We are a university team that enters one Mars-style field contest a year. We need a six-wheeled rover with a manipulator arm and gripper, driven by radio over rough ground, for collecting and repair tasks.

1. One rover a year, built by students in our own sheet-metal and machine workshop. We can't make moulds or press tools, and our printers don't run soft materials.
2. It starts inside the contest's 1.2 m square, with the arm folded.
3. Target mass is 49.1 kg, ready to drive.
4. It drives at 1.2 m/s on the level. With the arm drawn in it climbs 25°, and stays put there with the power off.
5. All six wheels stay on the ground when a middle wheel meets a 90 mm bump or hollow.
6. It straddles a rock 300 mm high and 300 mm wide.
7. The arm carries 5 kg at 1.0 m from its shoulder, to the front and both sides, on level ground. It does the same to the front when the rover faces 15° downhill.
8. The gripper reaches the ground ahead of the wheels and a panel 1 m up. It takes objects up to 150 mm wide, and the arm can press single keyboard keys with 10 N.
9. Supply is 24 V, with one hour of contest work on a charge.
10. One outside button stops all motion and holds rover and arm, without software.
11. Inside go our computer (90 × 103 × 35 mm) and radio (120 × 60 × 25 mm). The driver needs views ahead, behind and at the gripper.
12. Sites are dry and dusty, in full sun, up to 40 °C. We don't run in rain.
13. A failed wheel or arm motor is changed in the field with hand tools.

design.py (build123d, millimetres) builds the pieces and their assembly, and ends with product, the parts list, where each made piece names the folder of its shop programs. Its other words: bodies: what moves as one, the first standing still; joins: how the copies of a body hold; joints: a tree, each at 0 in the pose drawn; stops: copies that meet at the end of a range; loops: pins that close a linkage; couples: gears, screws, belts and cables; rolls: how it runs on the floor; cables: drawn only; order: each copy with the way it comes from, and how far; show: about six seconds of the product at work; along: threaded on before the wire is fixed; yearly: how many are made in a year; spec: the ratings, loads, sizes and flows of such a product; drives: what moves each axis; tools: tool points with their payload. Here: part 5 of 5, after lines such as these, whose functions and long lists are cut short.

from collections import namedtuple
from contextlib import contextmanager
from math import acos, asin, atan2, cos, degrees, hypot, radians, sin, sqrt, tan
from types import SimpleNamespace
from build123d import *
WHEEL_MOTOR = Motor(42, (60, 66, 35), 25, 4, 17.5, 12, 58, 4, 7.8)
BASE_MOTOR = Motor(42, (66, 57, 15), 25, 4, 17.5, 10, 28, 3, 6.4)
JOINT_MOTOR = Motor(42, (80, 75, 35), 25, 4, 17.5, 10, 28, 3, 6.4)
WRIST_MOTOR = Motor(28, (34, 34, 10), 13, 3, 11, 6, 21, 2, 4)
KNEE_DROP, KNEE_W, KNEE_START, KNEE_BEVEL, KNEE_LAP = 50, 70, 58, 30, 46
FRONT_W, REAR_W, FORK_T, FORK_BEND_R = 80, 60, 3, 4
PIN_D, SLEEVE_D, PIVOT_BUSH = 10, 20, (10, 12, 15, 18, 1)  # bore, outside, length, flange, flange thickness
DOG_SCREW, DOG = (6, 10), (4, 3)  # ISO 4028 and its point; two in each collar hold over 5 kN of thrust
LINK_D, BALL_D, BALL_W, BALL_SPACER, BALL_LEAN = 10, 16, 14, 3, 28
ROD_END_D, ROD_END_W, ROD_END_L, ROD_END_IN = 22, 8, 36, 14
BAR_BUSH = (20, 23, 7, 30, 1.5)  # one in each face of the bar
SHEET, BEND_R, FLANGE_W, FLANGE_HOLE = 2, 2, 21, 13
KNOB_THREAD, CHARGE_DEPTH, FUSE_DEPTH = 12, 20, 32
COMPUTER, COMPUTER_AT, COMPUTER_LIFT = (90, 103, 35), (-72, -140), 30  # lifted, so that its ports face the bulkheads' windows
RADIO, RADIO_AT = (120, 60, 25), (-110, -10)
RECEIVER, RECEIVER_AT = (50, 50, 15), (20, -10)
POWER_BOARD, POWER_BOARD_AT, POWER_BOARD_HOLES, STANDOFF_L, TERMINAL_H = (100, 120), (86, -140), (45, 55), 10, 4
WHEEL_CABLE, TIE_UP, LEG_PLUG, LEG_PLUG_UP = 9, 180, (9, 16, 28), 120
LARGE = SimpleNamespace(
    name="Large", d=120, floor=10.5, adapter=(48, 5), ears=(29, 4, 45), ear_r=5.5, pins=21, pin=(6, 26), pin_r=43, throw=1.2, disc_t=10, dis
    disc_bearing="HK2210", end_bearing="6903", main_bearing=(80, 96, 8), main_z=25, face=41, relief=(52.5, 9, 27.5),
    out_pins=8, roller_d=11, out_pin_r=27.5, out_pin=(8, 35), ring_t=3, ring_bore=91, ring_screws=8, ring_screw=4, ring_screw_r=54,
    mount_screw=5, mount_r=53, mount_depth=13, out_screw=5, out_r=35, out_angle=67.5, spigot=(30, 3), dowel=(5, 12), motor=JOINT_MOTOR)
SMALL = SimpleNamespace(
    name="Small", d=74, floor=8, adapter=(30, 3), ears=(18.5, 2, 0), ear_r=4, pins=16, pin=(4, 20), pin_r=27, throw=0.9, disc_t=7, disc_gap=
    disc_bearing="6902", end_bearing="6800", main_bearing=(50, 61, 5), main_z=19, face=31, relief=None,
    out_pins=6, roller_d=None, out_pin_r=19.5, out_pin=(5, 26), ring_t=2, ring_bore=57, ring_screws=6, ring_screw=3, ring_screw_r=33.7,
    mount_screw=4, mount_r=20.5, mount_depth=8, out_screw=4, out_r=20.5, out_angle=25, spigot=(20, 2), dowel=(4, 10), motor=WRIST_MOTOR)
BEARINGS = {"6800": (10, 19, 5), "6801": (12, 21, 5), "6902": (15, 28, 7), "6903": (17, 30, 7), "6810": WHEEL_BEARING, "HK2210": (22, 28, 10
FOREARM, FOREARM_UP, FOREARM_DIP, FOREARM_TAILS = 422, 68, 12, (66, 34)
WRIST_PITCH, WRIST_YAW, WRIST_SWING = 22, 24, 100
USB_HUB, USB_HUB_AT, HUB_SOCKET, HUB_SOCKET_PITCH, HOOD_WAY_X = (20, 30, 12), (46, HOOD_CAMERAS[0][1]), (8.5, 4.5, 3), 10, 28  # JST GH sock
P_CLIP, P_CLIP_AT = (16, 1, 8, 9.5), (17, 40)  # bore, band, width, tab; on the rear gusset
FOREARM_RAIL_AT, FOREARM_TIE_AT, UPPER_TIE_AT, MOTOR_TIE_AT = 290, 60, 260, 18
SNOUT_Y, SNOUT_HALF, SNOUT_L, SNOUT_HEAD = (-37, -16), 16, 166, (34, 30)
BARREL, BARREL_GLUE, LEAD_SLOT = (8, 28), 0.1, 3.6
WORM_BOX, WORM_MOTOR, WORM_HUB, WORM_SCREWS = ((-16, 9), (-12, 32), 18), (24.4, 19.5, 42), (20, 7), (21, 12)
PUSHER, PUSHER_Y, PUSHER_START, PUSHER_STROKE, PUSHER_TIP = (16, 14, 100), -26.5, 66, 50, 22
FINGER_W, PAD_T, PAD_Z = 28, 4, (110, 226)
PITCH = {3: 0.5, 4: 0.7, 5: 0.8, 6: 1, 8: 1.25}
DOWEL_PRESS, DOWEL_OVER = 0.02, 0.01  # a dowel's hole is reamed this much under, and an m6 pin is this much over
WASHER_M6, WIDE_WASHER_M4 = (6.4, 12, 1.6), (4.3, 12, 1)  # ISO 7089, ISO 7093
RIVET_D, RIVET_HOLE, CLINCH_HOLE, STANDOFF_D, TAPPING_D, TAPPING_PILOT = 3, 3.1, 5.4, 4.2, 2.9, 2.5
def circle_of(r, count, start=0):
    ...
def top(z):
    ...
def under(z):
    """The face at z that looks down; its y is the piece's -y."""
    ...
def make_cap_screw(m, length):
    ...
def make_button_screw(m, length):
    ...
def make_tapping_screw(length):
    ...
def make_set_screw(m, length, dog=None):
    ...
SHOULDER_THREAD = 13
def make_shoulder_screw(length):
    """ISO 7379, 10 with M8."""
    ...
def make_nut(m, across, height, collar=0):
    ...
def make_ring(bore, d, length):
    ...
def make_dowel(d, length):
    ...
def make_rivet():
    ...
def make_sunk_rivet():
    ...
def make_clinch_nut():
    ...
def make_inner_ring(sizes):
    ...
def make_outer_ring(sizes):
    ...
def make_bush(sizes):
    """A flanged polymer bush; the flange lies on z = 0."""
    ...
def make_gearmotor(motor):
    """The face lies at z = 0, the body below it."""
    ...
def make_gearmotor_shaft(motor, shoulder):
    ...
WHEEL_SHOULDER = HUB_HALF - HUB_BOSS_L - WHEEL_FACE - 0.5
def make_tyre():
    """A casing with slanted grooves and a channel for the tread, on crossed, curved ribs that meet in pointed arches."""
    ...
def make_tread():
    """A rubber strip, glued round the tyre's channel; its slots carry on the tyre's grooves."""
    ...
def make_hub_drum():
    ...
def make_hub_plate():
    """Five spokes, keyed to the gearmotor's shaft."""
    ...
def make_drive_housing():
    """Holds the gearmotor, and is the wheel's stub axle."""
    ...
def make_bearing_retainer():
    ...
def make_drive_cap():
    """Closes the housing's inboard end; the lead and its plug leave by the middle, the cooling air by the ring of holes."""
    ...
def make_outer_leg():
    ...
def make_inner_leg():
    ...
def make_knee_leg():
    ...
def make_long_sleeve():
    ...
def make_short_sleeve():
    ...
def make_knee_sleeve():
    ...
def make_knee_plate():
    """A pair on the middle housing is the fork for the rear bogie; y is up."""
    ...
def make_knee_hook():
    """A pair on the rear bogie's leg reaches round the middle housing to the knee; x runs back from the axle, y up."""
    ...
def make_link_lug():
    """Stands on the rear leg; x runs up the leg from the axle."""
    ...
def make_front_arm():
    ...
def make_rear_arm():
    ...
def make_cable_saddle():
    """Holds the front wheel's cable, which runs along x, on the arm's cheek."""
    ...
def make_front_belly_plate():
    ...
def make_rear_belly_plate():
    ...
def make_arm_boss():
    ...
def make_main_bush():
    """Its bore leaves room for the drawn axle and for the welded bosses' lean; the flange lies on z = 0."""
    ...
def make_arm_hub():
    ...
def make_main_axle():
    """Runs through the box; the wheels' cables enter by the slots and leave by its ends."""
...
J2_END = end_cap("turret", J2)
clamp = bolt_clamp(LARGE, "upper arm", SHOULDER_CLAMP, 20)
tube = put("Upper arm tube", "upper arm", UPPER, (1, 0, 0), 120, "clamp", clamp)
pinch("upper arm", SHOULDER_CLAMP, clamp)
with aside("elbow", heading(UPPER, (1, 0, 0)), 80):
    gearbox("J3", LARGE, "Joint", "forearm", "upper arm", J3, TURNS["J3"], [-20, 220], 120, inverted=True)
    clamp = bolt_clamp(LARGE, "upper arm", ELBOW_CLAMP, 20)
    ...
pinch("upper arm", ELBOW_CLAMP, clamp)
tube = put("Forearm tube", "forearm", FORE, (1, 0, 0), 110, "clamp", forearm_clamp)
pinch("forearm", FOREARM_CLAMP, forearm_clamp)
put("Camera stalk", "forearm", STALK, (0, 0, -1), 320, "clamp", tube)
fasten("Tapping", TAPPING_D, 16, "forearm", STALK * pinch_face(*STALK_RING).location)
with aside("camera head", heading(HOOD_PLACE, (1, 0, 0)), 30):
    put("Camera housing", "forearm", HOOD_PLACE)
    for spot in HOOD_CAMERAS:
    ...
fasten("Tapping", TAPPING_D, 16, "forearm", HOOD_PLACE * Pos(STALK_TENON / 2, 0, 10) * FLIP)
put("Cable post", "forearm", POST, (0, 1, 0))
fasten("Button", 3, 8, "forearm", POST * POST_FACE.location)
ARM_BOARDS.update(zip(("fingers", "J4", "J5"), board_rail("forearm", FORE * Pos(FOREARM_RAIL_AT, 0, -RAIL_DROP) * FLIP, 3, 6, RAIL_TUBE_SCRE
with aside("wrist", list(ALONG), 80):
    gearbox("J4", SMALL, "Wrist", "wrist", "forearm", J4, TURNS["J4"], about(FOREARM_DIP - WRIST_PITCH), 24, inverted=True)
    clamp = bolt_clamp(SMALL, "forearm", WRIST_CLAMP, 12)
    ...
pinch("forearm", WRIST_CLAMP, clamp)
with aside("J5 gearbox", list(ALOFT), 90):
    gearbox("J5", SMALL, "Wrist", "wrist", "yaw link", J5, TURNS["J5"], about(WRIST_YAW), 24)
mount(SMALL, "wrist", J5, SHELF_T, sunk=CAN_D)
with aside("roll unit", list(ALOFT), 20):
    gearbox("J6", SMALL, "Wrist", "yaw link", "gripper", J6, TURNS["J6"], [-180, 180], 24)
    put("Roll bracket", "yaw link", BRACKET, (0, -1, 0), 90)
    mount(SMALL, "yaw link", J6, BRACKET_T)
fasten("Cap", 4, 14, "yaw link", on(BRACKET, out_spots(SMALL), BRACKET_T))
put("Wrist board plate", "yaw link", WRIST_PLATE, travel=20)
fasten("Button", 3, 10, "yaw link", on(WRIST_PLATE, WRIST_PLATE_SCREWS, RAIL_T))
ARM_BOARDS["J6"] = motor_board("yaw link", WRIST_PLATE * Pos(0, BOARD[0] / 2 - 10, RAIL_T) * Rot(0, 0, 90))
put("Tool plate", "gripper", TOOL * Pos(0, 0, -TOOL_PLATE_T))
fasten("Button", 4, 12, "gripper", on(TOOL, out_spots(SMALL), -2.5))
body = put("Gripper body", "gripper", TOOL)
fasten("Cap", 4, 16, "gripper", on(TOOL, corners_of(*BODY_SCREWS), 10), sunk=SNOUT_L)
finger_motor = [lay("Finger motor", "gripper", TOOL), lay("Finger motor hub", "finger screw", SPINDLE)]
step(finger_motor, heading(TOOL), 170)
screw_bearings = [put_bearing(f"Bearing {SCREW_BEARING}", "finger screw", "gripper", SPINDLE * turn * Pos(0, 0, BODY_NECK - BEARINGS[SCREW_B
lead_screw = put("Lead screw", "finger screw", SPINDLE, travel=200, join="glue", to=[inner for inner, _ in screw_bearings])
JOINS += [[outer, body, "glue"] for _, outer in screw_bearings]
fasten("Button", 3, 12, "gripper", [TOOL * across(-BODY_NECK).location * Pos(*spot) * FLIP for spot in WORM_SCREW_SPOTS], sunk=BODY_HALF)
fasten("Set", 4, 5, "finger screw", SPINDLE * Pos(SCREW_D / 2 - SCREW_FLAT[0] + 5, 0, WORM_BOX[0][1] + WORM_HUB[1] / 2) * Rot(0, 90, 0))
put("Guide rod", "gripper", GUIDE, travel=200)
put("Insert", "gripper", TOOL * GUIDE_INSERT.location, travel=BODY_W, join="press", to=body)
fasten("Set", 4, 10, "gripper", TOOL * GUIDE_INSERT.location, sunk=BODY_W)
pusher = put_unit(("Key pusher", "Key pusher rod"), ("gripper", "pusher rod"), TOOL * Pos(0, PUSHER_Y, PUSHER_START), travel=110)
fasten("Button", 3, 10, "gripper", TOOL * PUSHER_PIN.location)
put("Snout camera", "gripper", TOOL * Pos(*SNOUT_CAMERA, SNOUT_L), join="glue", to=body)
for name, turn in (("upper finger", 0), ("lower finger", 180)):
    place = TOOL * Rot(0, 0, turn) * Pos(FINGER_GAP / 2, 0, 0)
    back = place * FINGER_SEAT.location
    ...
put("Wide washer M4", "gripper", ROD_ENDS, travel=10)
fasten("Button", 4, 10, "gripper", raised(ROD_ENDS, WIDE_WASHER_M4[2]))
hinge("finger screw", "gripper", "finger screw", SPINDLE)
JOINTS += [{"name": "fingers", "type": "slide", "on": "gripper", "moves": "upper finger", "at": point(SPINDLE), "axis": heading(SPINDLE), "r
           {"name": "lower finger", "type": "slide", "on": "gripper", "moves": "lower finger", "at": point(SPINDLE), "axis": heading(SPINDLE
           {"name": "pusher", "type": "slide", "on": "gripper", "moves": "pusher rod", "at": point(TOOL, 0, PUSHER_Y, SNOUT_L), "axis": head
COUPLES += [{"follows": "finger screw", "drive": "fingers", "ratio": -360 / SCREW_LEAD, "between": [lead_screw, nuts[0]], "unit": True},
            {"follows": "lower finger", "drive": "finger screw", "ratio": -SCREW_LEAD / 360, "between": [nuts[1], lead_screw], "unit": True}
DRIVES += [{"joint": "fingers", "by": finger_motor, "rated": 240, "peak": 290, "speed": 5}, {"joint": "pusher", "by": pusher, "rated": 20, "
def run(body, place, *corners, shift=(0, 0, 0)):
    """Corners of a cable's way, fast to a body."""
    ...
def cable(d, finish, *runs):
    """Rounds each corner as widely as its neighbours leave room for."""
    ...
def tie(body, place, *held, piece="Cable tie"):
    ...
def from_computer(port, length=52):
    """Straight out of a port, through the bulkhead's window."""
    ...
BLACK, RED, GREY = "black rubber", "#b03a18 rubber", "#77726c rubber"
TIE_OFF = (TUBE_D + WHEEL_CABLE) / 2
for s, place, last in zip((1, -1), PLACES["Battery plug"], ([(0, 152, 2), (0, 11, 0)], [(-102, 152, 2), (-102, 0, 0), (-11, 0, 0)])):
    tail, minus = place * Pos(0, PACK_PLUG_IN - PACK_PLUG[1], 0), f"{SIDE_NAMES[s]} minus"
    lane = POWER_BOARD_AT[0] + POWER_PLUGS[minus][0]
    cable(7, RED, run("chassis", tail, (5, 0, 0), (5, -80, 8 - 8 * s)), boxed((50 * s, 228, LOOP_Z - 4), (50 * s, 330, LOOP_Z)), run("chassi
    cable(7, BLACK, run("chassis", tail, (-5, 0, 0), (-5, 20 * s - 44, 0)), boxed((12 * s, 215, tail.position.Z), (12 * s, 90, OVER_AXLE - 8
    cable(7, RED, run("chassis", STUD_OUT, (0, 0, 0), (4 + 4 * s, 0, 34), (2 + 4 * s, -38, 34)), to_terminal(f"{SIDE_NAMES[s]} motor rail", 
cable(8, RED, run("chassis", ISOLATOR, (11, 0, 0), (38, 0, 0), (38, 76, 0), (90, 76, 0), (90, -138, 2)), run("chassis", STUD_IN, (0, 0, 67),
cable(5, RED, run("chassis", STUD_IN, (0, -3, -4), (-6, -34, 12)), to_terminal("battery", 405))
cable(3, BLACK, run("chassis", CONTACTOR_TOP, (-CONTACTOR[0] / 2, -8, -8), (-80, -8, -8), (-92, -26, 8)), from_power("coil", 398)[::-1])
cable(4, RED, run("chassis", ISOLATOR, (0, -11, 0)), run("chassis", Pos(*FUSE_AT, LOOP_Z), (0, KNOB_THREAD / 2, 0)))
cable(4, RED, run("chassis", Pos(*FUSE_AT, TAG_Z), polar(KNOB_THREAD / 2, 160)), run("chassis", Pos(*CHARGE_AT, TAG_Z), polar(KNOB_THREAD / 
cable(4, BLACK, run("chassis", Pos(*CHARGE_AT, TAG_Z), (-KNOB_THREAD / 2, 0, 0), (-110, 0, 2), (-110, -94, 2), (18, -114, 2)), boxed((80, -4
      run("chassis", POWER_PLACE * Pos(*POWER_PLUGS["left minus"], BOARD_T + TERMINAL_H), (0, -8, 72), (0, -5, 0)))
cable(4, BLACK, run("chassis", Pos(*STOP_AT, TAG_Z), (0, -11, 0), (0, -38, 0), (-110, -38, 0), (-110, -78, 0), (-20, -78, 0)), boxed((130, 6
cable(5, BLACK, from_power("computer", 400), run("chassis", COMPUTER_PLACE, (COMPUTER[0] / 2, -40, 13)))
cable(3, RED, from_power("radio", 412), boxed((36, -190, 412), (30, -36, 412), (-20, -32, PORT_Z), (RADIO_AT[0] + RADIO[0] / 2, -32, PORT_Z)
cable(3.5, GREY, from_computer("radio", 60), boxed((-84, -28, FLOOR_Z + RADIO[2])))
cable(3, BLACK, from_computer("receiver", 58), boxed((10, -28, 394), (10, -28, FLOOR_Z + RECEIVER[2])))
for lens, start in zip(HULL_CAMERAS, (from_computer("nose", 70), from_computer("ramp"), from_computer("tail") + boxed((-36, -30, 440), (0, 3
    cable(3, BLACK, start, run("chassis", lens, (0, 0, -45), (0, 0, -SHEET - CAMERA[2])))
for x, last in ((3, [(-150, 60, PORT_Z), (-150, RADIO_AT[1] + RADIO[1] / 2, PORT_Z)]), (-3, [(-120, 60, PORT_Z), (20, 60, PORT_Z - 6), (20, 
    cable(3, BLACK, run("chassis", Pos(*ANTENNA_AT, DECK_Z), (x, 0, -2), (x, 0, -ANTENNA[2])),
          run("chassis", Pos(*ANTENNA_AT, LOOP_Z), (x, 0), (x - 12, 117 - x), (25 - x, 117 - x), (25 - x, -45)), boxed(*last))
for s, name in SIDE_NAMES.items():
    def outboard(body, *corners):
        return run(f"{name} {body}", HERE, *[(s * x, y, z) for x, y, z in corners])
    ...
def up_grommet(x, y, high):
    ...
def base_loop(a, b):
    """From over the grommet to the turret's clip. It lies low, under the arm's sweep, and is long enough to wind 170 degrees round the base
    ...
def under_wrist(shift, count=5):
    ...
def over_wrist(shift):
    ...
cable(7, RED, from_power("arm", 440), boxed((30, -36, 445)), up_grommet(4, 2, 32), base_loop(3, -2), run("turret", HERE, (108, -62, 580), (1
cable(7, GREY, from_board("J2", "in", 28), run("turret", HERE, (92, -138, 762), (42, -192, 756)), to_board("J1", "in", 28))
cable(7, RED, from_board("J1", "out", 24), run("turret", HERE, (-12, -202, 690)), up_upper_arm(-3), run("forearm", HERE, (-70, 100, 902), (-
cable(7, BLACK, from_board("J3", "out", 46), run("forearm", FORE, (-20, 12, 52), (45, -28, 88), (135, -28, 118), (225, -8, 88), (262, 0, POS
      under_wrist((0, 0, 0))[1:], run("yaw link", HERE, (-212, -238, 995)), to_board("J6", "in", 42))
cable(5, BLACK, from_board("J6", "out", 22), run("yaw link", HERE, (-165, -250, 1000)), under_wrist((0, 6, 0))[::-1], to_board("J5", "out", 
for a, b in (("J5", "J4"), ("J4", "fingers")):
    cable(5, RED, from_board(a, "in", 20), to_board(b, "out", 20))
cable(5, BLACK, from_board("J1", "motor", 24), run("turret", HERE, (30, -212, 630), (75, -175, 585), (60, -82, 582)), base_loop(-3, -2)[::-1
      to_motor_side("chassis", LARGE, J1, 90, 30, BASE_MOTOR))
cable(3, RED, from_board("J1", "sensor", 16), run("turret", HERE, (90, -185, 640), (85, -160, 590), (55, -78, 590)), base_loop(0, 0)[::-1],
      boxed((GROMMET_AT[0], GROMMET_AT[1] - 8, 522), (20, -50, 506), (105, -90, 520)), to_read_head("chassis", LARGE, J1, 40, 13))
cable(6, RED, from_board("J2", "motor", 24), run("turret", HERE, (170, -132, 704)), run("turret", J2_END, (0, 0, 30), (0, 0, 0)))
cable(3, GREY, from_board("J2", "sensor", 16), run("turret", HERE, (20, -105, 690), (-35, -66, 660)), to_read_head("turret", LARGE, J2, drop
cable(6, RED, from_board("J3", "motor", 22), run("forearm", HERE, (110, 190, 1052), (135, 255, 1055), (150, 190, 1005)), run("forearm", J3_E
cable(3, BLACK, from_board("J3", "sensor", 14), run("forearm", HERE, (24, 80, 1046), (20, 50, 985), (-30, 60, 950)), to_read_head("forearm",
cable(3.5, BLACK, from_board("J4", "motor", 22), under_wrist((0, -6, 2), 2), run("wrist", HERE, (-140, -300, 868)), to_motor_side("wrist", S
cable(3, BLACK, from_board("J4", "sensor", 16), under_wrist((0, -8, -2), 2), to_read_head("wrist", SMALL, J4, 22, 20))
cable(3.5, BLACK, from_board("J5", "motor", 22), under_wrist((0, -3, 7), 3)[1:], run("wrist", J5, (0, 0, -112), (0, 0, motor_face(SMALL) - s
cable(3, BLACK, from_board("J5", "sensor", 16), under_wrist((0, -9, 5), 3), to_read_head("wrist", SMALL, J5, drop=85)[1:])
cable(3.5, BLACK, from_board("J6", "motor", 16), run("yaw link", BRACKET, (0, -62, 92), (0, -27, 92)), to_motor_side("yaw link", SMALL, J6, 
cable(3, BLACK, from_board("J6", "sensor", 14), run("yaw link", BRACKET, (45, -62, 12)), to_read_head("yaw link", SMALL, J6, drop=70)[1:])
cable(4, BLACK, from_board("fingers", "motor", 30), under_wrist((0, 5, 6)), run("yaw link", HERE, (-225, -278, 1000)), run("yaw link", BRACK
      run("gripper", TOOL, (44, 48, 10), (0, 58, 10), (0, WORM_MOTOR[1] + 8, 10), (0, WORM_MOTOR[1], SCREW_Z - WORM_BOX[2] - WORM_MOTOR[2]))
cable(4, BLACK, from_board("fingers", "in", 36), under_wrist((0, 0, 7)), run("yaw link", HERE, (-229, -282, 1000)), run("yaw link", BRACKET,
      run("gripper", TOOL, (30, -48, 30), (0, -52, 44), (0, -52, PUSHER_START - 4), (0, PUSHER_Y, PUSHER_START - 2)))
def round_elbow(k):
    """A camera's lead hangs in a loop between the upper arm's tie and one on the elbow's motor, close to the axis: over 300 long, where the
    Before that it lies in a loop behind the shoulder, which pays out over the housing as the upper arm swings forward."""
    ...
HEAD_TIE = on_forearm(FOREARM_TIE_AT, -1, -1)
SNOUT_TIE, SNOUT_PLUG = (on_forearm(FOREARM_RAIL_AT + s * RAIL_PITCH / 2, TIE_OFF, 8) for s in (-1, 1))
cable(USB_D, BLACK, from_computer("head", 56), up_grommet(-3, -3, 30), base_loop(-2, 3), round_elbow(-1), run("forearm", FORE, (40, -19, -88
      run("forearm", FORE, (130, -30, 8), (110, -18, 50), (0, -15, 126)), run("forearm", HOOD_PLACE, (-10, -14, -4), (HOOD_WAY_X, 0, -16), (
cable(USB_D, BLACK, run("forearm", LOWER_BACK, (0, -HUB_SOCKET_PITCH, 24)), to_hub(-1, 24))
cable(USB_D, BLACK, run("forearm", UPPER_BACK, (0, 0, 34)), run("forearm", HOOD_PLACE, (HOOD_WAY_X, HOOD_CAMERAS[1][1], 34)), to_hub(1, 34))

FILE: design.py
cable(USB_D, BLACK, from_computer("snout", 62), up_grommet(1, -4, 32), base_loop(2, 3.5), round_elbow(1), run("forearm", HERE, (-26, 128, 896), (-8, 66, 886), (6, -52, 896), (10, -78, 968)),
      run("forearm", SNOUT_TIE, (TIE_OFF, 0, -24), (TIE_OFF, 0, -4)), run("forearm", SNOUT_PLUG, (TIE_OFF, 0, -LEG_PLUG[2] / 2)))
cable(USB_D, BLACK, run("forearm", SNOUT_PLUG, (TIE_OFF, 0, LEG_PLUG[2] / 2), (TIE_OFF, 0, 30)), run("forearm", FORE, (366, 42, -44)), under_wrist((0, -6, -3))[1:],
      run("yaw link", HERE, (-222, -274, 990)), run("yaw link", BRACKET, (46, -56, 44)), over_wrist((-2, 3, 3)),
      run("gripper", TOOL, (44, -46, 10), (12, -44, 28), (12, -41, 84), (23, -40, 104), (*SNOUT_CAMERA, 118), (*SNOUT_CAMERA, SNOUT_L - BARREL[1])))
tie("upper arm", UPPER * Pos(UPPER_TIE_AT, 0, 0) * Rot(0, 90, 0), "Upper arm tube-1")
tie("forearm", FORE * Plane((0, MOTOR_TIE_AT, -FOREARM_UP), (0, 0, -1), (0, 1, 0)).location, "Joint gearmotor-2", piece="Motor tie")
for place in (HEAD_TIE, SNOUT_TIE):
    tie("forearm", place, "Forearm tube-1")
tie("forearm", SNOUT_PLUG, "Forearm tube-1", put("Camera plug", "forearm", SNOUT_PLUG, (1, 0, 0), 15), piece="Plug tie")


def copies(piece, shape):
    return [place * shape for place in PLACES[piece]]


if __name__ == "__main__":
    assembly = Compound(children=[
        *copies("Hull", make_hull()),  # Hull
        *copies("Clinch nut", make_clinch_nut()),  # Clinch nut
        *copies("Standoff", make_ring(3, STANDOFF_D, STANDOFF_L)),  # Standoff
        *copies("Left side", make_left_side()),  # Left side
        *copies("Left cheek", make_left_cheek()),  # Left cheek
        *copies("Rivet", make_rivet()),  # Rivet
        *copies("Sunk rivet", make_sunk_rivet()),  # Sunk rivet
        *copies("Right side", make_right_side()),  # Right side
        *copies("Right cheek", make_right_cheek()),  # Right cheek
        *copies("Rear bulkhead", make_rear_bulkhead()),  # Rear bulkhead
        *copies("Front bulkhead", make_front_bulkhead()),  # Front bulkhead
        *copies("Camera", make_camera()),  # Camera
        *copies("Button screw M3x8", make_button_screw(3, 8)),  # Button screw M3x8
        *copies("Computer", make_computer()),  # Computer
        *copies("Hex spacer", make_hex_spacer()),  # Hex spacer
        *copies("Radio", make_unit(RADIO)),  # Radio
        *copies("Receiver", make_unit(RECEIVER)),  # Receiver
        *copies("Contactor", make_contactor()),  # Contactor
        *copies("Power board", make_power_board()),  # Power board
        *copies("Button screw M3x6", make_button_screw(3, 6)),  # Button screw M3x6
        *copies("Board rail", make_board_rail()),  # Board rail
        *copies("Button screw M4x8", make_button_screw(4, 8)),  # Button screw M4x8
        *copies("Motor board", make_motor_board()),  # Motor board
        *copies("Tapping screw 2.9x9.5", make_tapping_screw(9.5)),  # Tapping screw 2.9x9.5
        *copies("Battery tray", make_battery_tray()),  # Battery tray
        *copies("Battery", make_battery()),  # Battery
        *copies("Battery plug", make_battery_plug()),  # Battery plug
        *copies("Battery strap", make_battery_strap()),  # Battery strap
        *copies("Battery pad", make_battery_pad()),  # Battery pad
        *copies("Axle mount", make_axle_mount()),  # Axle mount
        *copies("Cap screw M4x14", make_cap_screw(4, 14)),  # Cap screw M4x14
        *copies("Main axle", make_main_axle()),  # Main axle
        *copies("Button screw M4x10", make_button_screw(4, 10)),  # Button screw M4x10
        *copies("Cheek panel", make_cheek_panel()),  # Cheek panel
        *copies("Side panel", make_side_panel()),  # Side panel
        *copies("Side cover", make_side_cover()),  # Side cover
        *copies("Deck", make_deck()),  # Deck
        *copies("Cap screw M4x8", make_cap_screw(4, 8)),  # Cap screw M4x8
        *copies("Lid", make_lid()),  # Lid
        *copies("Mast bracket", make_mast_bracket()),  # Mast bracket
        *copies("Cap screw M4x10", make_cap_screw(4, 10)),  # Cap screw M4x10
        *copies("Handle", make_handle()),  # Handle
        *copies("Insert", make_insert()),  # Insert
        *copies("Stop button", make_stop_button()),  # Stop button
        *copies("Panel nut", make_panel_nut()),  # Panel nut
        *copies("Isolator", make_isolator()),  # Isolator
        *copies("Antenna", make_antenna()),  # Antenna
        *copies("Charge socket", make_capped_fitting(CHARGE_DEPTH)),  # Charge socket
        *copies("Fuse holder", make_capped_fitting(FUSE_DEPTH)),  # Fuse holder
        *copies("Small panel nut", make_nut(KNOB_THREAD, 15, 3)),  # Small panel nut
        *copies("Grommet", make_grommet()),  # Grommet
        *copies("Differential plate", make_differential_plate()),  # Differential plate
        *copies("Differential post", make_differential_post()),  # Differential post
        *copies("Dowel 10x28", make_dowel(10, 28)),  # Dowel 10x28
        *copies("Button screw M4x16", make_button_screw(4, 16)),  # Button screw M4x16
        *copies("Cap screw M4x16", make_cap_screw(4, 16)),  # Cap screw M4x16
        *copies("Differential bar", make_differential_bar()),  # Differential bar
        *copies("Bar bush", make_bush(BAR_BUSH)),  # Bar bush
        *copies("Post washer", make_post_washer()),  # Post washer
        *copies("Cap screw M6x12", make_cap_screw(6, 12)),  # Cap screw M6x12
        *copies("Front arm", make_front_arm()),  # Front arm
        *copies("Front belly plate", make_front_belly_plate()),  # Front belly plate
        *copies("Arm boss", make_arm_boss()),  # Arm boss
        *copies("Main bush", make_main_bush()),  # Main bush
        *copies("Rear arm", make_rear_arm()),  # Rear arm
        *copies("Rear belly plate", make_rear_belly_plate()),  # Rear belly plate
        *copies("Arm hub", make_arm_hub()),  # Arm hub
        *copies("Cable saddle", make_cable_saddle()),  # Cable saddle
        *copies("Axle collar", make_axle_collar()),  # Axle collar
        *copies("Dog-point screw", make_set_screw(*DOG_SCREW, DOG)),  # Dog-point screw
        *copies("Axle liner", make_axle_liner()),  # Axle liner
        *copies("Drive housing", make_drive_housing()),  # Drive housing
        *copies("Inner leg", make_inner_leg()),  # Inner leg
        *copies("Knee plate", make_knee_plate()),  # Knee plate
        *copies("Outer leg", make_outer_leg()),  # Outer leg
        *copies("Long sleeve", make_long_sleeve()),  # Long sleeve
        *copies("Pivot bush", make_bush(PIVOT_BUSH)),  # Pivot bush
        *copies("Shoulder screw 10x80", make_shoulder_screw(80)),  # Shoulder screw 10x80
        *copies("Lock nut M8", make_nut(8, 13, 6.8, 2.4)),  # Lock nut M8
        *copies("Link lug", make_link_lug()),  # Link lug
        *copies("Knee leg", make_knee_leg()),  # Knee leg
        *copies("Knee hook", make_knee_hook()),  # Knee hook
        *copies("Short sleeve", make_short_sleeve()),  # Short sleeve
        *copies("Knee sleeve", make_knee_sleeve()),  # Knee sleeve
        *copies("Shoulder screw 10x60", make_shoulder_screw(60)),  # Shoulder screw 10x60
        *copies("Shoulder screw 10x70", make_shoulder_screw(70)),  # Shoulder screw 10x70
        *copies("Ball spacer", make_ball_spacer()),  # Ball spacer
        *copies("Differential link", make_differential_link()),  # Differential link
        *copies("Rod end", make_rod_end()),  # Rod end
        *copies("Rod end ball", make_rod_end_ball()),  # Rod end ball
        *copies("Thin nut M6", make_nut(6, 10, 3)),  # Thin nut M6

        *copies("Cap screw M6x35", make_cap_screw(6, 35)),  # Cap screw M6x35
        *copies("Cap screw M6x40", make_cap_screw(6, 40)),  # Cap screw M6x40
        *copies("Washer M6", make_ring(*WASHER_M6)),  # Washer M6
        *copies("Lock nut M6", make_nut(6, 10, 5.2, 1.8)),  # Lock nut M6
        *copies("Wheel gearmotor", make_gearmotor(WHEEL_MOTOR)),  # Wheel gearmotor
        *copies("Wheel gearmotor shaft", make_gearmotor_shaft(WHEEL_MOTOR, WHEEL_SHOULDER)),  # Wheel gearmotor shaft
        *copies("Hub drum", make_hub_drum()),  # Hub drum
        *copies("Bearing 6810 inner ring", make_inner_ring(BEARINGS["6810"])),  # Bearing 6810 inner ring
        *copies("Bearing 6810 outer ring", make_outer_ring(BEARINGS["6810"])),  # Bearing 6810 outer ring
        *copies("Bearing retainer", make_bearing_retainer()),  # Bearing retainer
        *copies("Drive cap", make_drive_cap()),  # Drive cap
        *copies("Tapping screw 2.9x13", make_tapping_screw(13)),  # Tapping screw 2.9x13
        *copies("Tyre", make_tyre()),  # Tyre
        *copies("Tread", make_tread()),  # Tread
        *copies("Hub plate", make_hub_plate()),  # Hub plate
        *copies("Cap screw M5x110", make_cap_screw(5, 110)),  # Cap screw M5x110
        *copies("Arm doubler", make_arm_doubler()),  # Arm doubler
        *copies("Base ring", make_base_ring()),  # Base ring
        *copies("Large housing", make_large_housing()),  # Large housing
        *copies("Hard dowel 6x26", make_dowel(6 + DOWEL_OVER, 26)),  # Hard dowel 6x26
        *copies("Large motor adapter", make_large_motor_adapter()),  # Large motor adapter
        *copies("Base gearmotor", make_gearmotor(BASE_MOTOR)),  # Base gearmotor
        *copies("Base gearmotor shaft", make_gearmotor_shaft(BASE_MOTOR, motor_shoulder(LARGE))),  # Base gearmotor shaft
        *copies("Button screw M4x12", make_button_screw(4, 12)),  # Button screw M4x12
        *copies("Large eccentric", make_large_eccentric()),  # Large eccentric
        *copies("Needle bearing", make_needle_bearing()),  # Needle bearing
        *copies("Disc washer", make_disc_washer()),  # Disc washer
        *copies("Large disc", make_large_disc()),  # Large disc
        *copies("Large roller", make_large_roller()),  # Large roller
        *copies("Large output flange", make_large_output_flange()),  # Large output flange
        *copies("Hard dowel 8x35", make_dowel(8 + DOWEL_OVER, 35)),  # Hard dowel 8x35
        *copies("Bearing 6903 inner ring", make_inner_ring(BEARINGS["6903"])),  # Bearing 6903 inner ring
        *copies("Bearing 6903 outer ring", make_outer_ring(BEARINGS["6903"])),  # Bearing 6903 outer ring
        *copies("Large crossed roller inner ring", make_inner_ring(LARGE.main_bearing)),  # Large crossed roller inner ring
        *copies("Large crossed roller outer ring", make_outer_ring(LARGE.main_bearing)),  # Large crossed roller outer ring
        *copies("Dowel 5x12", make_dowel(5, 12)),  # Dowel 5x12
        *copies("Large bearing ring", make_large_bearing_ring()),  # Large bearing ring
        *copies("Large clamp ring", make_large_clamp_ring()),  # Large clamp ring
        *copies("Large encoder ring", make_encoder_ring(LARGE)),  # Large encoder ring
        *copies("Large read head", make_read_head(LARGE)),  # Large read head
        *copies("Cap screw M5x20", make_cap_screw(5, 20)),  # Cap screw M5x20
        *copies("Cap screw M4x12", make_cap_screw(4, 12)),  # Cap screw M4x12
        *copies("Turret base", make_turret_base()),  # Turret base
        *copies("Turret upright", make_turret_upright()),  # Turret upright
        *copies("Turret gusset", make_turret_gusset()),  # Turret gusset
        *copies("Cable clip", make_cable_clip()),  # Cable clip
        *copies("Joint gearmotor", make_gearmotor(JOINT_MOTOR)),  # Joint gearmotor
        *copies("Joint gearmotor shaft", make_gearmotor_shaft(JOINT_MOTOR, motor_shoulder(LARGE))),  # Joint gearmotor shaft
        *copies("Motor clip", make_motor_clip()),  # Motor clip
        *copies("Tapping screw 2.9x16", make_tapping_screw(16)),  # Tapping screw 2.9x16
        *copies("Motor end cap", make_motor_end_cap()),  # Motor end cap
        *copies("Large tube clamp", make_large_tube_clamp()),  # Large tube clamp
        *copies("Upper arm tube", make_upper_arm_tube()),  # Upper arm tube
        *copies("Elbow plate", make_elbow_plate()),  # Elbow plate
        *copies("Cap screw M5x16", make_cap_screw(5, 16)),  # Cap screw M5x16
        *copies("Forearm tube", make_forearm_tube()),  # Forearm tube
        *copies("Camera stalk", make_camera_stalk()),  # Camera stalk
        *copies("Camera housing", make_camera_housing()),  # Camera housing
        *copies("USB hub", make_usb_hub()),  # USB hub
        *copies("Camera lid", make_camera_lid()),  # Camera lid
        *copies("Cable post", make_cable_post()),  # Cable post
        *copies("Small housing", make_small_housing()),  # Small housing
        *copies("Hard dowel 4x20", make_dowel(4 + DOWEL_OVER, 20)),  # Hard dowel 4x20
        *copies("Small motor adapter", make_small_motor_adapter()),  # Small motor adapter
        *copies("Cap screw M3x10", make_cap_screw(3, 10)),  # Cap screw M3x10
        *copies("Wrist gearmotor", make_gearmotor(WRIST_MOTOR)),  # Wrist gearmotor
        *copies("Wrist gearmotor shaft", make_gearmotor_shaft(WRIST_MOTOR, motor_shoulder(SMALL))),  # Wrist gearmotor shaft
        *copies("Button screw M3x10", make_button_screw(3, 10)),  # Button screw M3x10
        *copies("Small eccentric", make_small_eccentric()),  # Small eccentric
        *copies("Small disc", make_small_disc()),  # Small disc
        *copies("Bearing 6902 inner ring", make_inner_ring(BEARINGS["6902"])),  # Bearing 6902 inner ring
        *copies("Bearing 6902 outer ring", make_outer_ring(BEARINGS["6902"])),  # Bearing 6902 outer ring
        *copies("Small output flange", make_small_output_flange()),  # Small output flange
        *copies("Hard dowel 5x26", make_dowel(5 + DOWEL_OVER, 26)),  # Hard dowel 5x26
        *copies("Bearing 6800 inner ring", make_inner_ring(BEARINGS["6800"])),  # Bearing 6800 inner ring
        *copies("Bearing 6800 outer ring", make_outer_ring(BEARINGS["6800"])),  # Bearing 6800 outer ring
        *copies("Small crossed roller inner ring", make_inner_ring(SMALL.main_bearing)),  # Small crossed roller inner ring
        *copies("Small crossed roller outer ring", make_outer_ring(SMALL.main_bearing)),  # Small crossed roller outer ring
        *copies("Dowel 4x10", make_dowel(4, 10)),  # Dowel 4x10
        *copies("Small bearing ring", make_small_bearing_ring()),  # Small bearing ring
        *copies("Small clamp ring", make_small_clamp_ring()),  # Small clamp ring
        *copies("Small encoder ring", make_encoder_ring(SMALL)),  # Small encoder ring
        *copies("Small read head", make_read_head(SMALL)),  # Small read head
        *copies("Small tube clamp", make_small_tube_clamp()),  # Small tube clamp
        *copies("Wrist can", make_wrist_can()),  # Wrist can
        *copies("Wrist rib", make_wrist_rib()),  # Wrist rib
        *copies("Wrist shelf", make_wrist_shelf()),  # Wrist shelf
        *copies("Roll bracket", make_roll_bracket()),  # Roll bracket
        *copies("Wrist board plate", make_wrist_board_plate()),  # Wrist board plate
        *copies("Tool plate", make_tool_plate()),  # Tool plate
        *copies("Gripper body", make_gripper_body()),  # Gripper body
        *copies("Finger motor", make_finger_motor()),  # Finger motor
        *copies("Finger motor hub", make_finger_motor_hub()),  # Finger motor hub
        *copies("Lead screw", make_lead_screw()),  # Lead screw
        *copies("Bearing 6801 inner ring", make_inner_ring(BEARINGS["6801"])),  # Bearing 6801 inner ring
        *copies("Bearing 6801 outer ring", make_outer_ring(BEARINGS["6801"])),  # Bearing 6801 outer ring
        *copies("Button screw M3x12", make_button_screw(3, 12)),  # Button screw M3x12
        *copies("Set screw M4x5", make_set_screw(4, 5)),  # Set screw M4x5
        *copies("Guide rod", make_guide_rod()),  # Guide rod
        *copies("Set screw M4x10", make_set_screw(4, 10)),  # Set screw M4x10
        *copies("Key pusher", make_key_pusher()),  # Key pusher
        *copies("Key pusher rod", make_key_pusher_rod()),  # Key pusher rod
        *copies("Snout camera", make_snout_camera()),  # Snout camera
        *copies("Finger", make_finger()),  # Finger
        *copies("Finger pad", make_finger_pad()),  # Finger pad
        *copies("Guide bush", make_guide_bush()),  # Guide bush
        *copies("Lead nut", make_lead_nut()),  # Lead nut
        *copies("Nut keeper", make_nut_keeper()),  # Nut keeper
        *copies("Wide washer M4", make_ring(*WIDE_WASHER_M4)),  # Wide washer M4
        *copies("Leg plug", make_inline_plug()),  # Leg plug
        *copies("Camera plug", make_inline_plug()),  # Camera plug
        *copies("Motor tie", make_motor_tie()),  # Motor tie
        *copies("Plug tie", make_plug_tie()),  # Plug tie
        *copies("Cable tie", make_cable_tie()),  # Cable tie
    ])


def made(material, finish, *names):
    return {name: {"folder": name.lower().replace(" ", "_"), "material": material, "finish": finish} for name in names}


def bought(name, material, finish, grams, *threads):
    return {"bought": name, "material": material, "finish": finish, "grams": grams, **({"threads": [t for some in threads for t in some]} if threads else {})}


def threads(face, spots, d, depth, male=False, pitch=None):
    return [{"male": male, "d": d, "pitch": pitch or PITCH[d], "from": point(face.location, *spot), "to": point(face.location, *spot, -depth)} for spot in spots]


def gearmotor(piece, name, motor, grams, shaft_grams, *more):
    return {f"{piece} gearmotor": bought(name, "steel", "dark steel", grams, threads(Plane.XY, circle_of(motor.screw_r, 4), motor.screw, 10), *more),
            f"{piece} gearmotor shaft": bought(name, "steel", "steel", shaft_grams)}


def stage_parts(stage, bearing_grams):
    sizes = "x".join(map(str, stage.main_bearing))
    return {f"{stage.name} crossed roller inner ring": bought(f"sealed crossed-roller bearing {sizes}", "bearing steel", "steel", bearing_grams[0]),
            f"{stage.name} crossed roller outer ring": bought(f"sealed crossed-roller bearing {sizes}", "bearing steel", "steel", bearing_grams[1]),
            f"{stage.name} encoder ring": bought(f"magnetic encoder ring {clamp_ring_d(stage)}", "rubber", "black rubber", 5 if stage is LARGE else 3),
            f"{stage.name} read head": bought(f"absolute magnetic encoder read head 3.3 V, {stage.name.lower()}", "FR4", "green plastic", 5 if stage is LARGE else 2)}


ORANGE, ALUMINIUM, CENTRE = "#e0661a plastic", "aluminium", [(0, 0)]
PIECES = {
    **made("PA12", "#ee8414 plastic", "Tyre"),
    **made("PA12", ORANGE, "Axle mount", "Camera stalk"),
    **made("acetal (POM)", "dark grey plastic", "Main bush"),
    **made("rubber NR", "#ee8414 rubber", "Tread", "Finger pad"),
    **made("PETG", ORANGE, "Drive cap", "Side cover", "Handle", "Board rail", "Motor clip", "Motor end cap", "Wrist board plate", "Cable post", "Cable saddle",
           "Camera housing", "Camera lid", "Gripper body"),
    **made("PETG", "#77589f plastic", "Finger", "Nut keeper"),
    **made("PC", "#140b0b plastic", "Cheek panel", "Side panel"),
    **made("aluminium 5052-H32", ALUMINIUM, "Hull", "Left cheek", "Right cheek", "Left side", "Right side", "Front bulkhead", "Rear bulkhead", "Deck", "Lid", "Mast bracket", "Battery tray", "Battery strap",
           "Front arm", "Rear arm", "Front belly plate", "Rear belly plate"),
    **made("aluminium 6061-T6", ALUMINIUM, "Hub drum", "Hub plate", "Drive housing", "Bearing retainer", "Outer leg", "Inner leg", "Knee leg", "Long sleeve", "Short sleeve", "Knee sleeve", "Knee plate", "Knee hook", "Link lug",
           "Arm boss", "Arm hub", "Main axle", "Axle collar", "Differential bar", "Differential plate", "Differential post", "Post washer", "Differential link",
           "Arm doubler", "Base ring", "Turret base", "Turret upright", "Turret gusset", "Large tube clamp", "Small tube clamp", "Upper arm tube", "Forearm tube", "Elbow plate",
           "Wrist can", "Wrist rib", "Wrist shelf", "Roll bracket",
           *[f"{size} {piece}" for size in ("Large", "Small") for piece in ("housing", "motor adapter", "clamp ring", "bearing ring")]),
    **made("aluminium 6061-T6", "black anodised aluminium", "Tool plate"),
    **made("aluminium 7075-T6", ALUMINIUM, "Large output flange", "Small output flange"),
    **made("wear steel 450 HB", "steel", "Large disc", "Small disc"),
    **made("case-hardening steel 16MnCr5", "steel", "Large eccentric"),
    **made("alloy steel 42CrMo4", "steel", "Small eccentric", "Ball spacer"),
    **made("phosphor bronze", "bronze", "Large roller", "Disc washer", "Guide bush"),
    **made("hardened shaft steel", "blackened steel", "Guide rod"),
    **made("FR4", "green plastic", "Motor board", "Power board"),
    **{name: {"bought": standard} for name, standard in SCREWS.items()},
    "Cap screw M4x8": {"bought": "ISO4762 M4x8", "finish": "blackened steel"},
    **{name: {"bought": f"ISO2338 {name.split()[1]}"} for name in PLACES if name.startswith("Dowel")},
    **{f"Hard dowel {d}x{n}": bought(f"hardened dowel pin ISO 8734 {d}x{n}", "bearing steel", "steel", round(0.00616 * d * d * n, 1)) for stage in (LARGE, SMALL) for d, n in (stage.pin, stage.out_pin)},
    **{f"Bearing {size} {ring} ring": {"bought": f"BEARING {size}"} for size in ("6800", "6801", "6902", "6903") for ring in ("inner", "outer")},
    "Needle bearing": bought("drawn-cup needle bearing HK2210 22x28x10", "bearing steel", "steel", 13),
    "Bearing 6810 inner ring": bought("ball bearing 6810-2RS 50x65x7", "bearing steel", "steel", 18),
    "Bearing 6810 outer ring": bought("ball bearing 6810-2RS 50x65x7", "bearing steel", "steel", 34),
    **stage_parts(LARGE, (45, 77)),
    **stage_parts(SMALL, (9, 19)),
    **gearmotor("Wheel", "DC motor 775, 24 V 160 W, with 63:1 gearhead, spring brake 0.2 Nm 24 V 5 W and Hall encoder 3.3 V", WHEEL_MOTOR, 970, 63),
    **gearmotor("Base", "DC motor 555, 24 V 55 W, with 100:1 gearhead and Hall encoder 3.3 V", BASE_MOTOR, 680, 28),
    **gearmotor("Joint", "DC motor 775, 24 V 80 W, with 100:1 gearhead, spring brake 0.2 Nm 24 V 5 W and Hall encoder 3.3 V", JOINT_MOTOR, 1050, 28, threads(under(-sum(JOINT_MOTOR.sections)), circle_of(12, 2), 3, 8)),
    **gearmotor("Wrist", "DC motor 385, 24 V 15 W, with 200:1 gearhead and Hall encoder 3.3 V", WRIST_MOTOR, 190, 9),
    "Finger motor": bought("DC motor 370, 24 V 16 W, with 90:1 worm gear, hollow shaft and Hall encoder 3.3 V", "zinc", "steel", 155, threads(Plane((WORM_BOX[0][0], 0, 0), (0, -1, 0), (-1, 0, 0)), [(-y, z) for y, z in WORM_SCREW_SPOTS], 3, 8)),
    "Finger motor hub": bought("DC motor 370, 24 V 16 W, with 90:1 worm gear, hollow shaft and Hall encoder 3.3 V", "steel", "steel", 27, threads(across(WORM_HUB[0] / 2), [(0, WORM_BOX[0][1] + WORM_HUB[1] / 2)], 4, 4)),
    "Key pusher": bought("linear actuator 24 V 3 W, 50 mm stroke, with CAN controller and limit switches", "PA6-GF30", "black plastic", 34, threads(Plane((0, -PUSHER[1] / 2, 5), (1, 0, 0), (0, -1, 0)), CENTRE, 3, 8)),
    "Key pusher rod": bought("linear actuator 24 V 3 W, 50 mm stroke, with CAN controller and limit switches", "aluminium", "black plastic", 8),
    "Lead screw": bought("twin lead screw Tr12x3, left and right hand, with square bronze nuts", "steel", "blackened steel", 210),
    "Lead nut": bought("twin lead screw Tr12x3, left and right hand, with square bronze nuts", "bronze", "bronze", 23),
    "Pivot bush": bought("polymer flanged bush 10x12x15", "PA6-GF30", "dark grey plastic", 1),
    "Bar bush": bought("polymer flanged bush 20x23x7", "PA6-GF30", "dark grey plastic", 1.6),
    **{f"Shoulder screw 10x{n}": bought(f"shoulder screw ISO 7379 10x{n} M8", "steel", "steel", 15 + 0.62 * n, threads(top(-n), CENTRE, 8, SHOULDER_THREAD, True)) for n in (FRONT_W, REAR_W, KNEE_W)},
    "Rod end": bought(f"high-misalignment rod end M6, male, {BALL_LEAN} degrees of lean", "steel", "steel", 18, threads(across(-ROD_END_D / 2 - 4), CENTRE, 6, ROD_END_L - ROD_END_D / 2 - 4, True)),
    "Rod end ball": bought(f"high-misalignment rod end M6, male, {BALL_LEAN} degrees of lean", "steel", "steel", 13),
    "Lock nut M8": {"bought": "ISO7040 M8"},
    "Lock nut M6": {"bought": "ISO7040 M6"},
    "Washer M6": {"bought": "ISO7089 M6"},
    "Wide washer M4": bought("wide washer ISO 7093 M4", "steel", "blackened steel", 0.8),
    "Dog-point screw": bought(f"dog-point set screw ISO 4028 M{DOG_SCREW[0]}x{DOG_SCREW[1]}", "steel", "blackened steel", 1.4, threads(Plane.XY, CENTRE, DOG_SCREW[0], DOG_SCREW[1] - DOG[1], True)),
    "Thin nut M6": {"bought": "ISO4035 M6"},
    "Clinch nut": {"bought": "CLINCH M4"},
    "Standoff": {"bought": f"STANDOFF M3x{STANDOFF_L}"},
    "Insert": {"bought": "INSERT M4x8"},
    "Rivet": {"bought": f"RIVET {RIVET_D}x{2 * SHEET}", "finish": ALUMINIUM},
    "Sunk rivet": {**bought(f"countersunk solid rivet ISO 1051 {RIVET_D}x8", "aluminium", ALUMINIUM, 0.2), "set": True},
    "Grommet": bought("split rubber grommet 18 for a 22 mm hole", "rubber EPDM", "black rubber", 2),
    "Axle liner": bought("split rubber cable bush for a 27 mm bore", "rubber EPDM", "black rubber", 3),
    "Stop button": bought("emergency stop button 22 mm, 1 NC, 24 V 3 A", "PA6", "#c0201c plastic", 60, threads(top(-SHEET), CENTRE, 22, 14, True, 1.5)),
    "Isolator": bought("battery isolator switch with key, 48 V 100 A", "PA6", "#a81a1a plastic", 45, threads(top(-SHEET), CENTRE, 22, 14, True, 1.5)),
    "Antenna": bought("combined GNSS and 5.8 GHz dome antenna, M22 stud, two coaxial leads", "ABS", "black plastic", 90, threads(top(-SHEET), CENTRE, 22, 14, True, 1.5)),
    "Hex spacer": bought(f"hexagon spacer M3x{COMPUTER_LIFT}, male and female", "brass", "brass", 6, threads(under(0), CENTRE, 3, 8), threads(top(COMPUTER_LIFT + 6), CENTRE, 3, 6, True)),
    "Panel nut": bought("panel nut M22x1.5", "PA6", "black plastic", 2, threads(top(5), CENTRE, 22, 5, pitch=1.5)),
    "Battery": bought("LiFePO4 battery 25.6 V 12 Ah, 40 A, with protection board, fuse, thermistor and socket", "ABS", "#24407a plastic", 2900),
    "Battery plug": bought("keyed two-pole battery plug, 90 A, shrouded, for 10 mm2", "PA6", "yellow plastic", 9),
    "Charge socket": bought("keyed two-pole charge socket, 60 V 12 A, M12x1 panel thread, with cap", "PA6", "black plastic", 9, threads(top(-SHEET), CENTRE, KNOB_THREAD, 8, True, 1)),
    "Fuse holder": bought("panel fuse holder M12x1 with ceramic fuse 5x20, 10 A", "PA6", "black plastic", 8, threads(top(-SHEET), CENTRE, KNOB_THREAD, 8, True, 1)),
    "Small panel nut": bought("panel nut M12x1", "PA6", "black plastic", 0.4, threads(top(3), CENTRE, KNOB_THREAD, 3, pitch=1)),
    **{name: bought(what, "aluminium", finish, grams, threads(under(0), [(x, -y) for x, y in unit_screws(UNITS[name][0])], 3, 8)) for name, what, finish, grams in (
        ("Computer", "embedded GPU computer with CAN and fan-cooled heat sink, 12 V 20 W", "black paint", 450), ("Radio", "5.8 GHz radio 12 V 8 W", "white paint", 220),
        ("Receiver", "satellite and inertial receiver, USB 5 V", "red paint", 45), ("Contactor", "DC contactor 100 A, coil 24 V 2 W", "black plastic", 130))},
    "USB hub": bought("two-port USB 2.0 hub, 5 V, bus-powered, with JST GH sockets", "ABS", "black plastic", 8, threads(under(0), [(x, -y) for x, y in unit_screws(USB_HUB)], 3, 8)),
    "Camera": bought("USB camera 5 V 1 W, 32 mm case", "ABS", "black plastic", 22, threads(Plane.XY, CAMERA_SCREWS, 3, 8)),
    "Snout camera": bought("USB camera 5 V, 8 mm barrel", "aluminium", "black paint", 3),
    "Battery pad": bought("self-adhesive EPDM foam tape 36 x 5", "foam", "black foam", 3),
    "Cable clip": bought(f"P-clip {P_CLIP[0]} for M3", "PA6", "black plastic", 1),
    "Leg plug": bought("latching inline plug and socket, 10 ways at 3 mm, 8.5 A each", "PA6", "white plastic", 5),
    "Camera plug": bought("latching inline USB 2.0 plug and socket, shielded", "PA6", "black plastic", 5),
    "Motor tie": bought("cable tie 4.8 x 190", "PA6", "black plastic", 1),
    "Plug tie": bought("cable tie 4.8 x 250", "PA6", "black plastic", 1),
    "Cable tie": bought("cable tie 4.8 x 200", "PA6", "black plastic", 1),
}

product = {
    "name": "Six-wheeled rover with manipulator arm",
    "yearly": 1,
    "pieces": {name: PIECES[name] for name in PLACES},
    "bodies": BODIES,
    # Welds are TIG. Rivet holes are reamed together as the box is closed. Screws in metal get medium thread locker, and the gearboxes grease; their housings are warmed to take the tail bearings.
    "joins": JOINS,
    "joints": JOINTS,
    "loops": LOOPS,
    "stops": STOPS,
    "couples": COUPLES,
    "drives": DRIVES,
    "rolls": {"along": [0, -1, 0], "wheels": WHEELS},
    "tools": [{"on": "Gripper body-1", "at": point(TOOL, z=PAD_Z[1] - 30), "payload_kg": 5}],

    # Battery rail: two LiFePO4 packs in parallel, 25.6 V, 80 A, each fused and on a plug with 10 mm2 leads; 16 mm2 from isolator to contactor, and twice 10 from there. These end in ring lugs, on the power board at bolted terminals.
    #   Charging: 29.2 V, 6 A, four hours, with the box shut. The lid's socket feeds the packs' side of the isolator through a 10 A fuse, on 2.5 mm2, and returns to the minus terminal.
    # Motor rail: 24 V, 52 A at the motors' ratings and 104 A for seconds, through the contactor. A diode past the contactor gives braking current back to the packs, and each board has a suppressor.
    #   The run rail precharges it through 22 ohms, and the power board lets the contactor close only once it is within 2 V: after 0.5 s, on under 50 A. On a short, a 0.2 A PTC ends the precharge.
    #   Its fuses: 15 A for each wheel and 15 A for J1 to J3 (9 A rated), on 1.5 mm2 cores; 5 A for J4 to J6, the fingers and the key pusher (2.7 A), on 0.5 mm2.
    # Logic rail: 24 V, 5 A fuse, from the battery rail. It feeds a 12 V, 5 A converter for the computer and its USB loads (37.5 W), and a 12 V, 2 A one for the radio.
    # Run rail: 24 V, 3 A fuse, 2.2 A, from the battery rail through the stop button. It feeds the contactor's coil, the eight brakes and the motor boards' controllers,
    #   so the stop button opens the motor rail, shuts every bridge and drops every brake without software.
    # Bus cables carry the motor rail, the run rail and CAN. The arm's runs from board to board: J2, J1, J3, J6, J5, J4, fingers, and ends at the key pusher's own controller.
    #   The wrist's 5 A branch passes J2, J1 and J3 on a core of its own, which the cable from J3 to J6 takes to the supply pins.
    # Each motor board (H-bridge, 15 A) drives one motor and its brake and reads its Hall encoder, 3.3 V, by one cable; on the arm a second one brings the joint's read head, 3.3 V, 0.1 A.
    # The other joints hold by their 2000:1 and 3000:1 gearing, the fingers by the worm. The only fan is the computer's own, which it feeds itself.
    # All thirteen boards are alike, so sockets that a joint has no use for stay free.
    # CAN runs at 250 kbit/s, and ends in 120 ohms on the power board and in the computer. Cameras and receiver take USB, 5 V, from the computer's six ports of 0.5 A.
    #   The head's two cameras, 0.2 A each, share one through the hub in their housing. The snout camera's own lead ends at a plug on the forearm.
    # With the mast off, radio and receiver reach the dome antenna on the lid by a coaxial lead each.
    "cables": CABLES,
    "order": GROUPS + STEPS[0],
    "show": [
        {"move": {"roll": 300}, "seconds": 1.2},
        {"move": {"J1": 15, "J2": -105, "J3": 62, "J4": -20, "J5": WRIST_YAW, "J6": 90, "fingers": 45}, "seconds": 2},
        {"move": {"fingers": -10}, "seconds": 0.6},
        {"move": {"J1": -40, "J2": -45, "J3": 70, "J4": 15, "J5": 0, "J6": 0}, "seconds": 1.6},
        {"move": {"pusher": PUSHER_STROKE, "fingers": 30}, "seconds": 0.6},
    ],
    "spec": {"grams": 49100, "volts": 24},
}
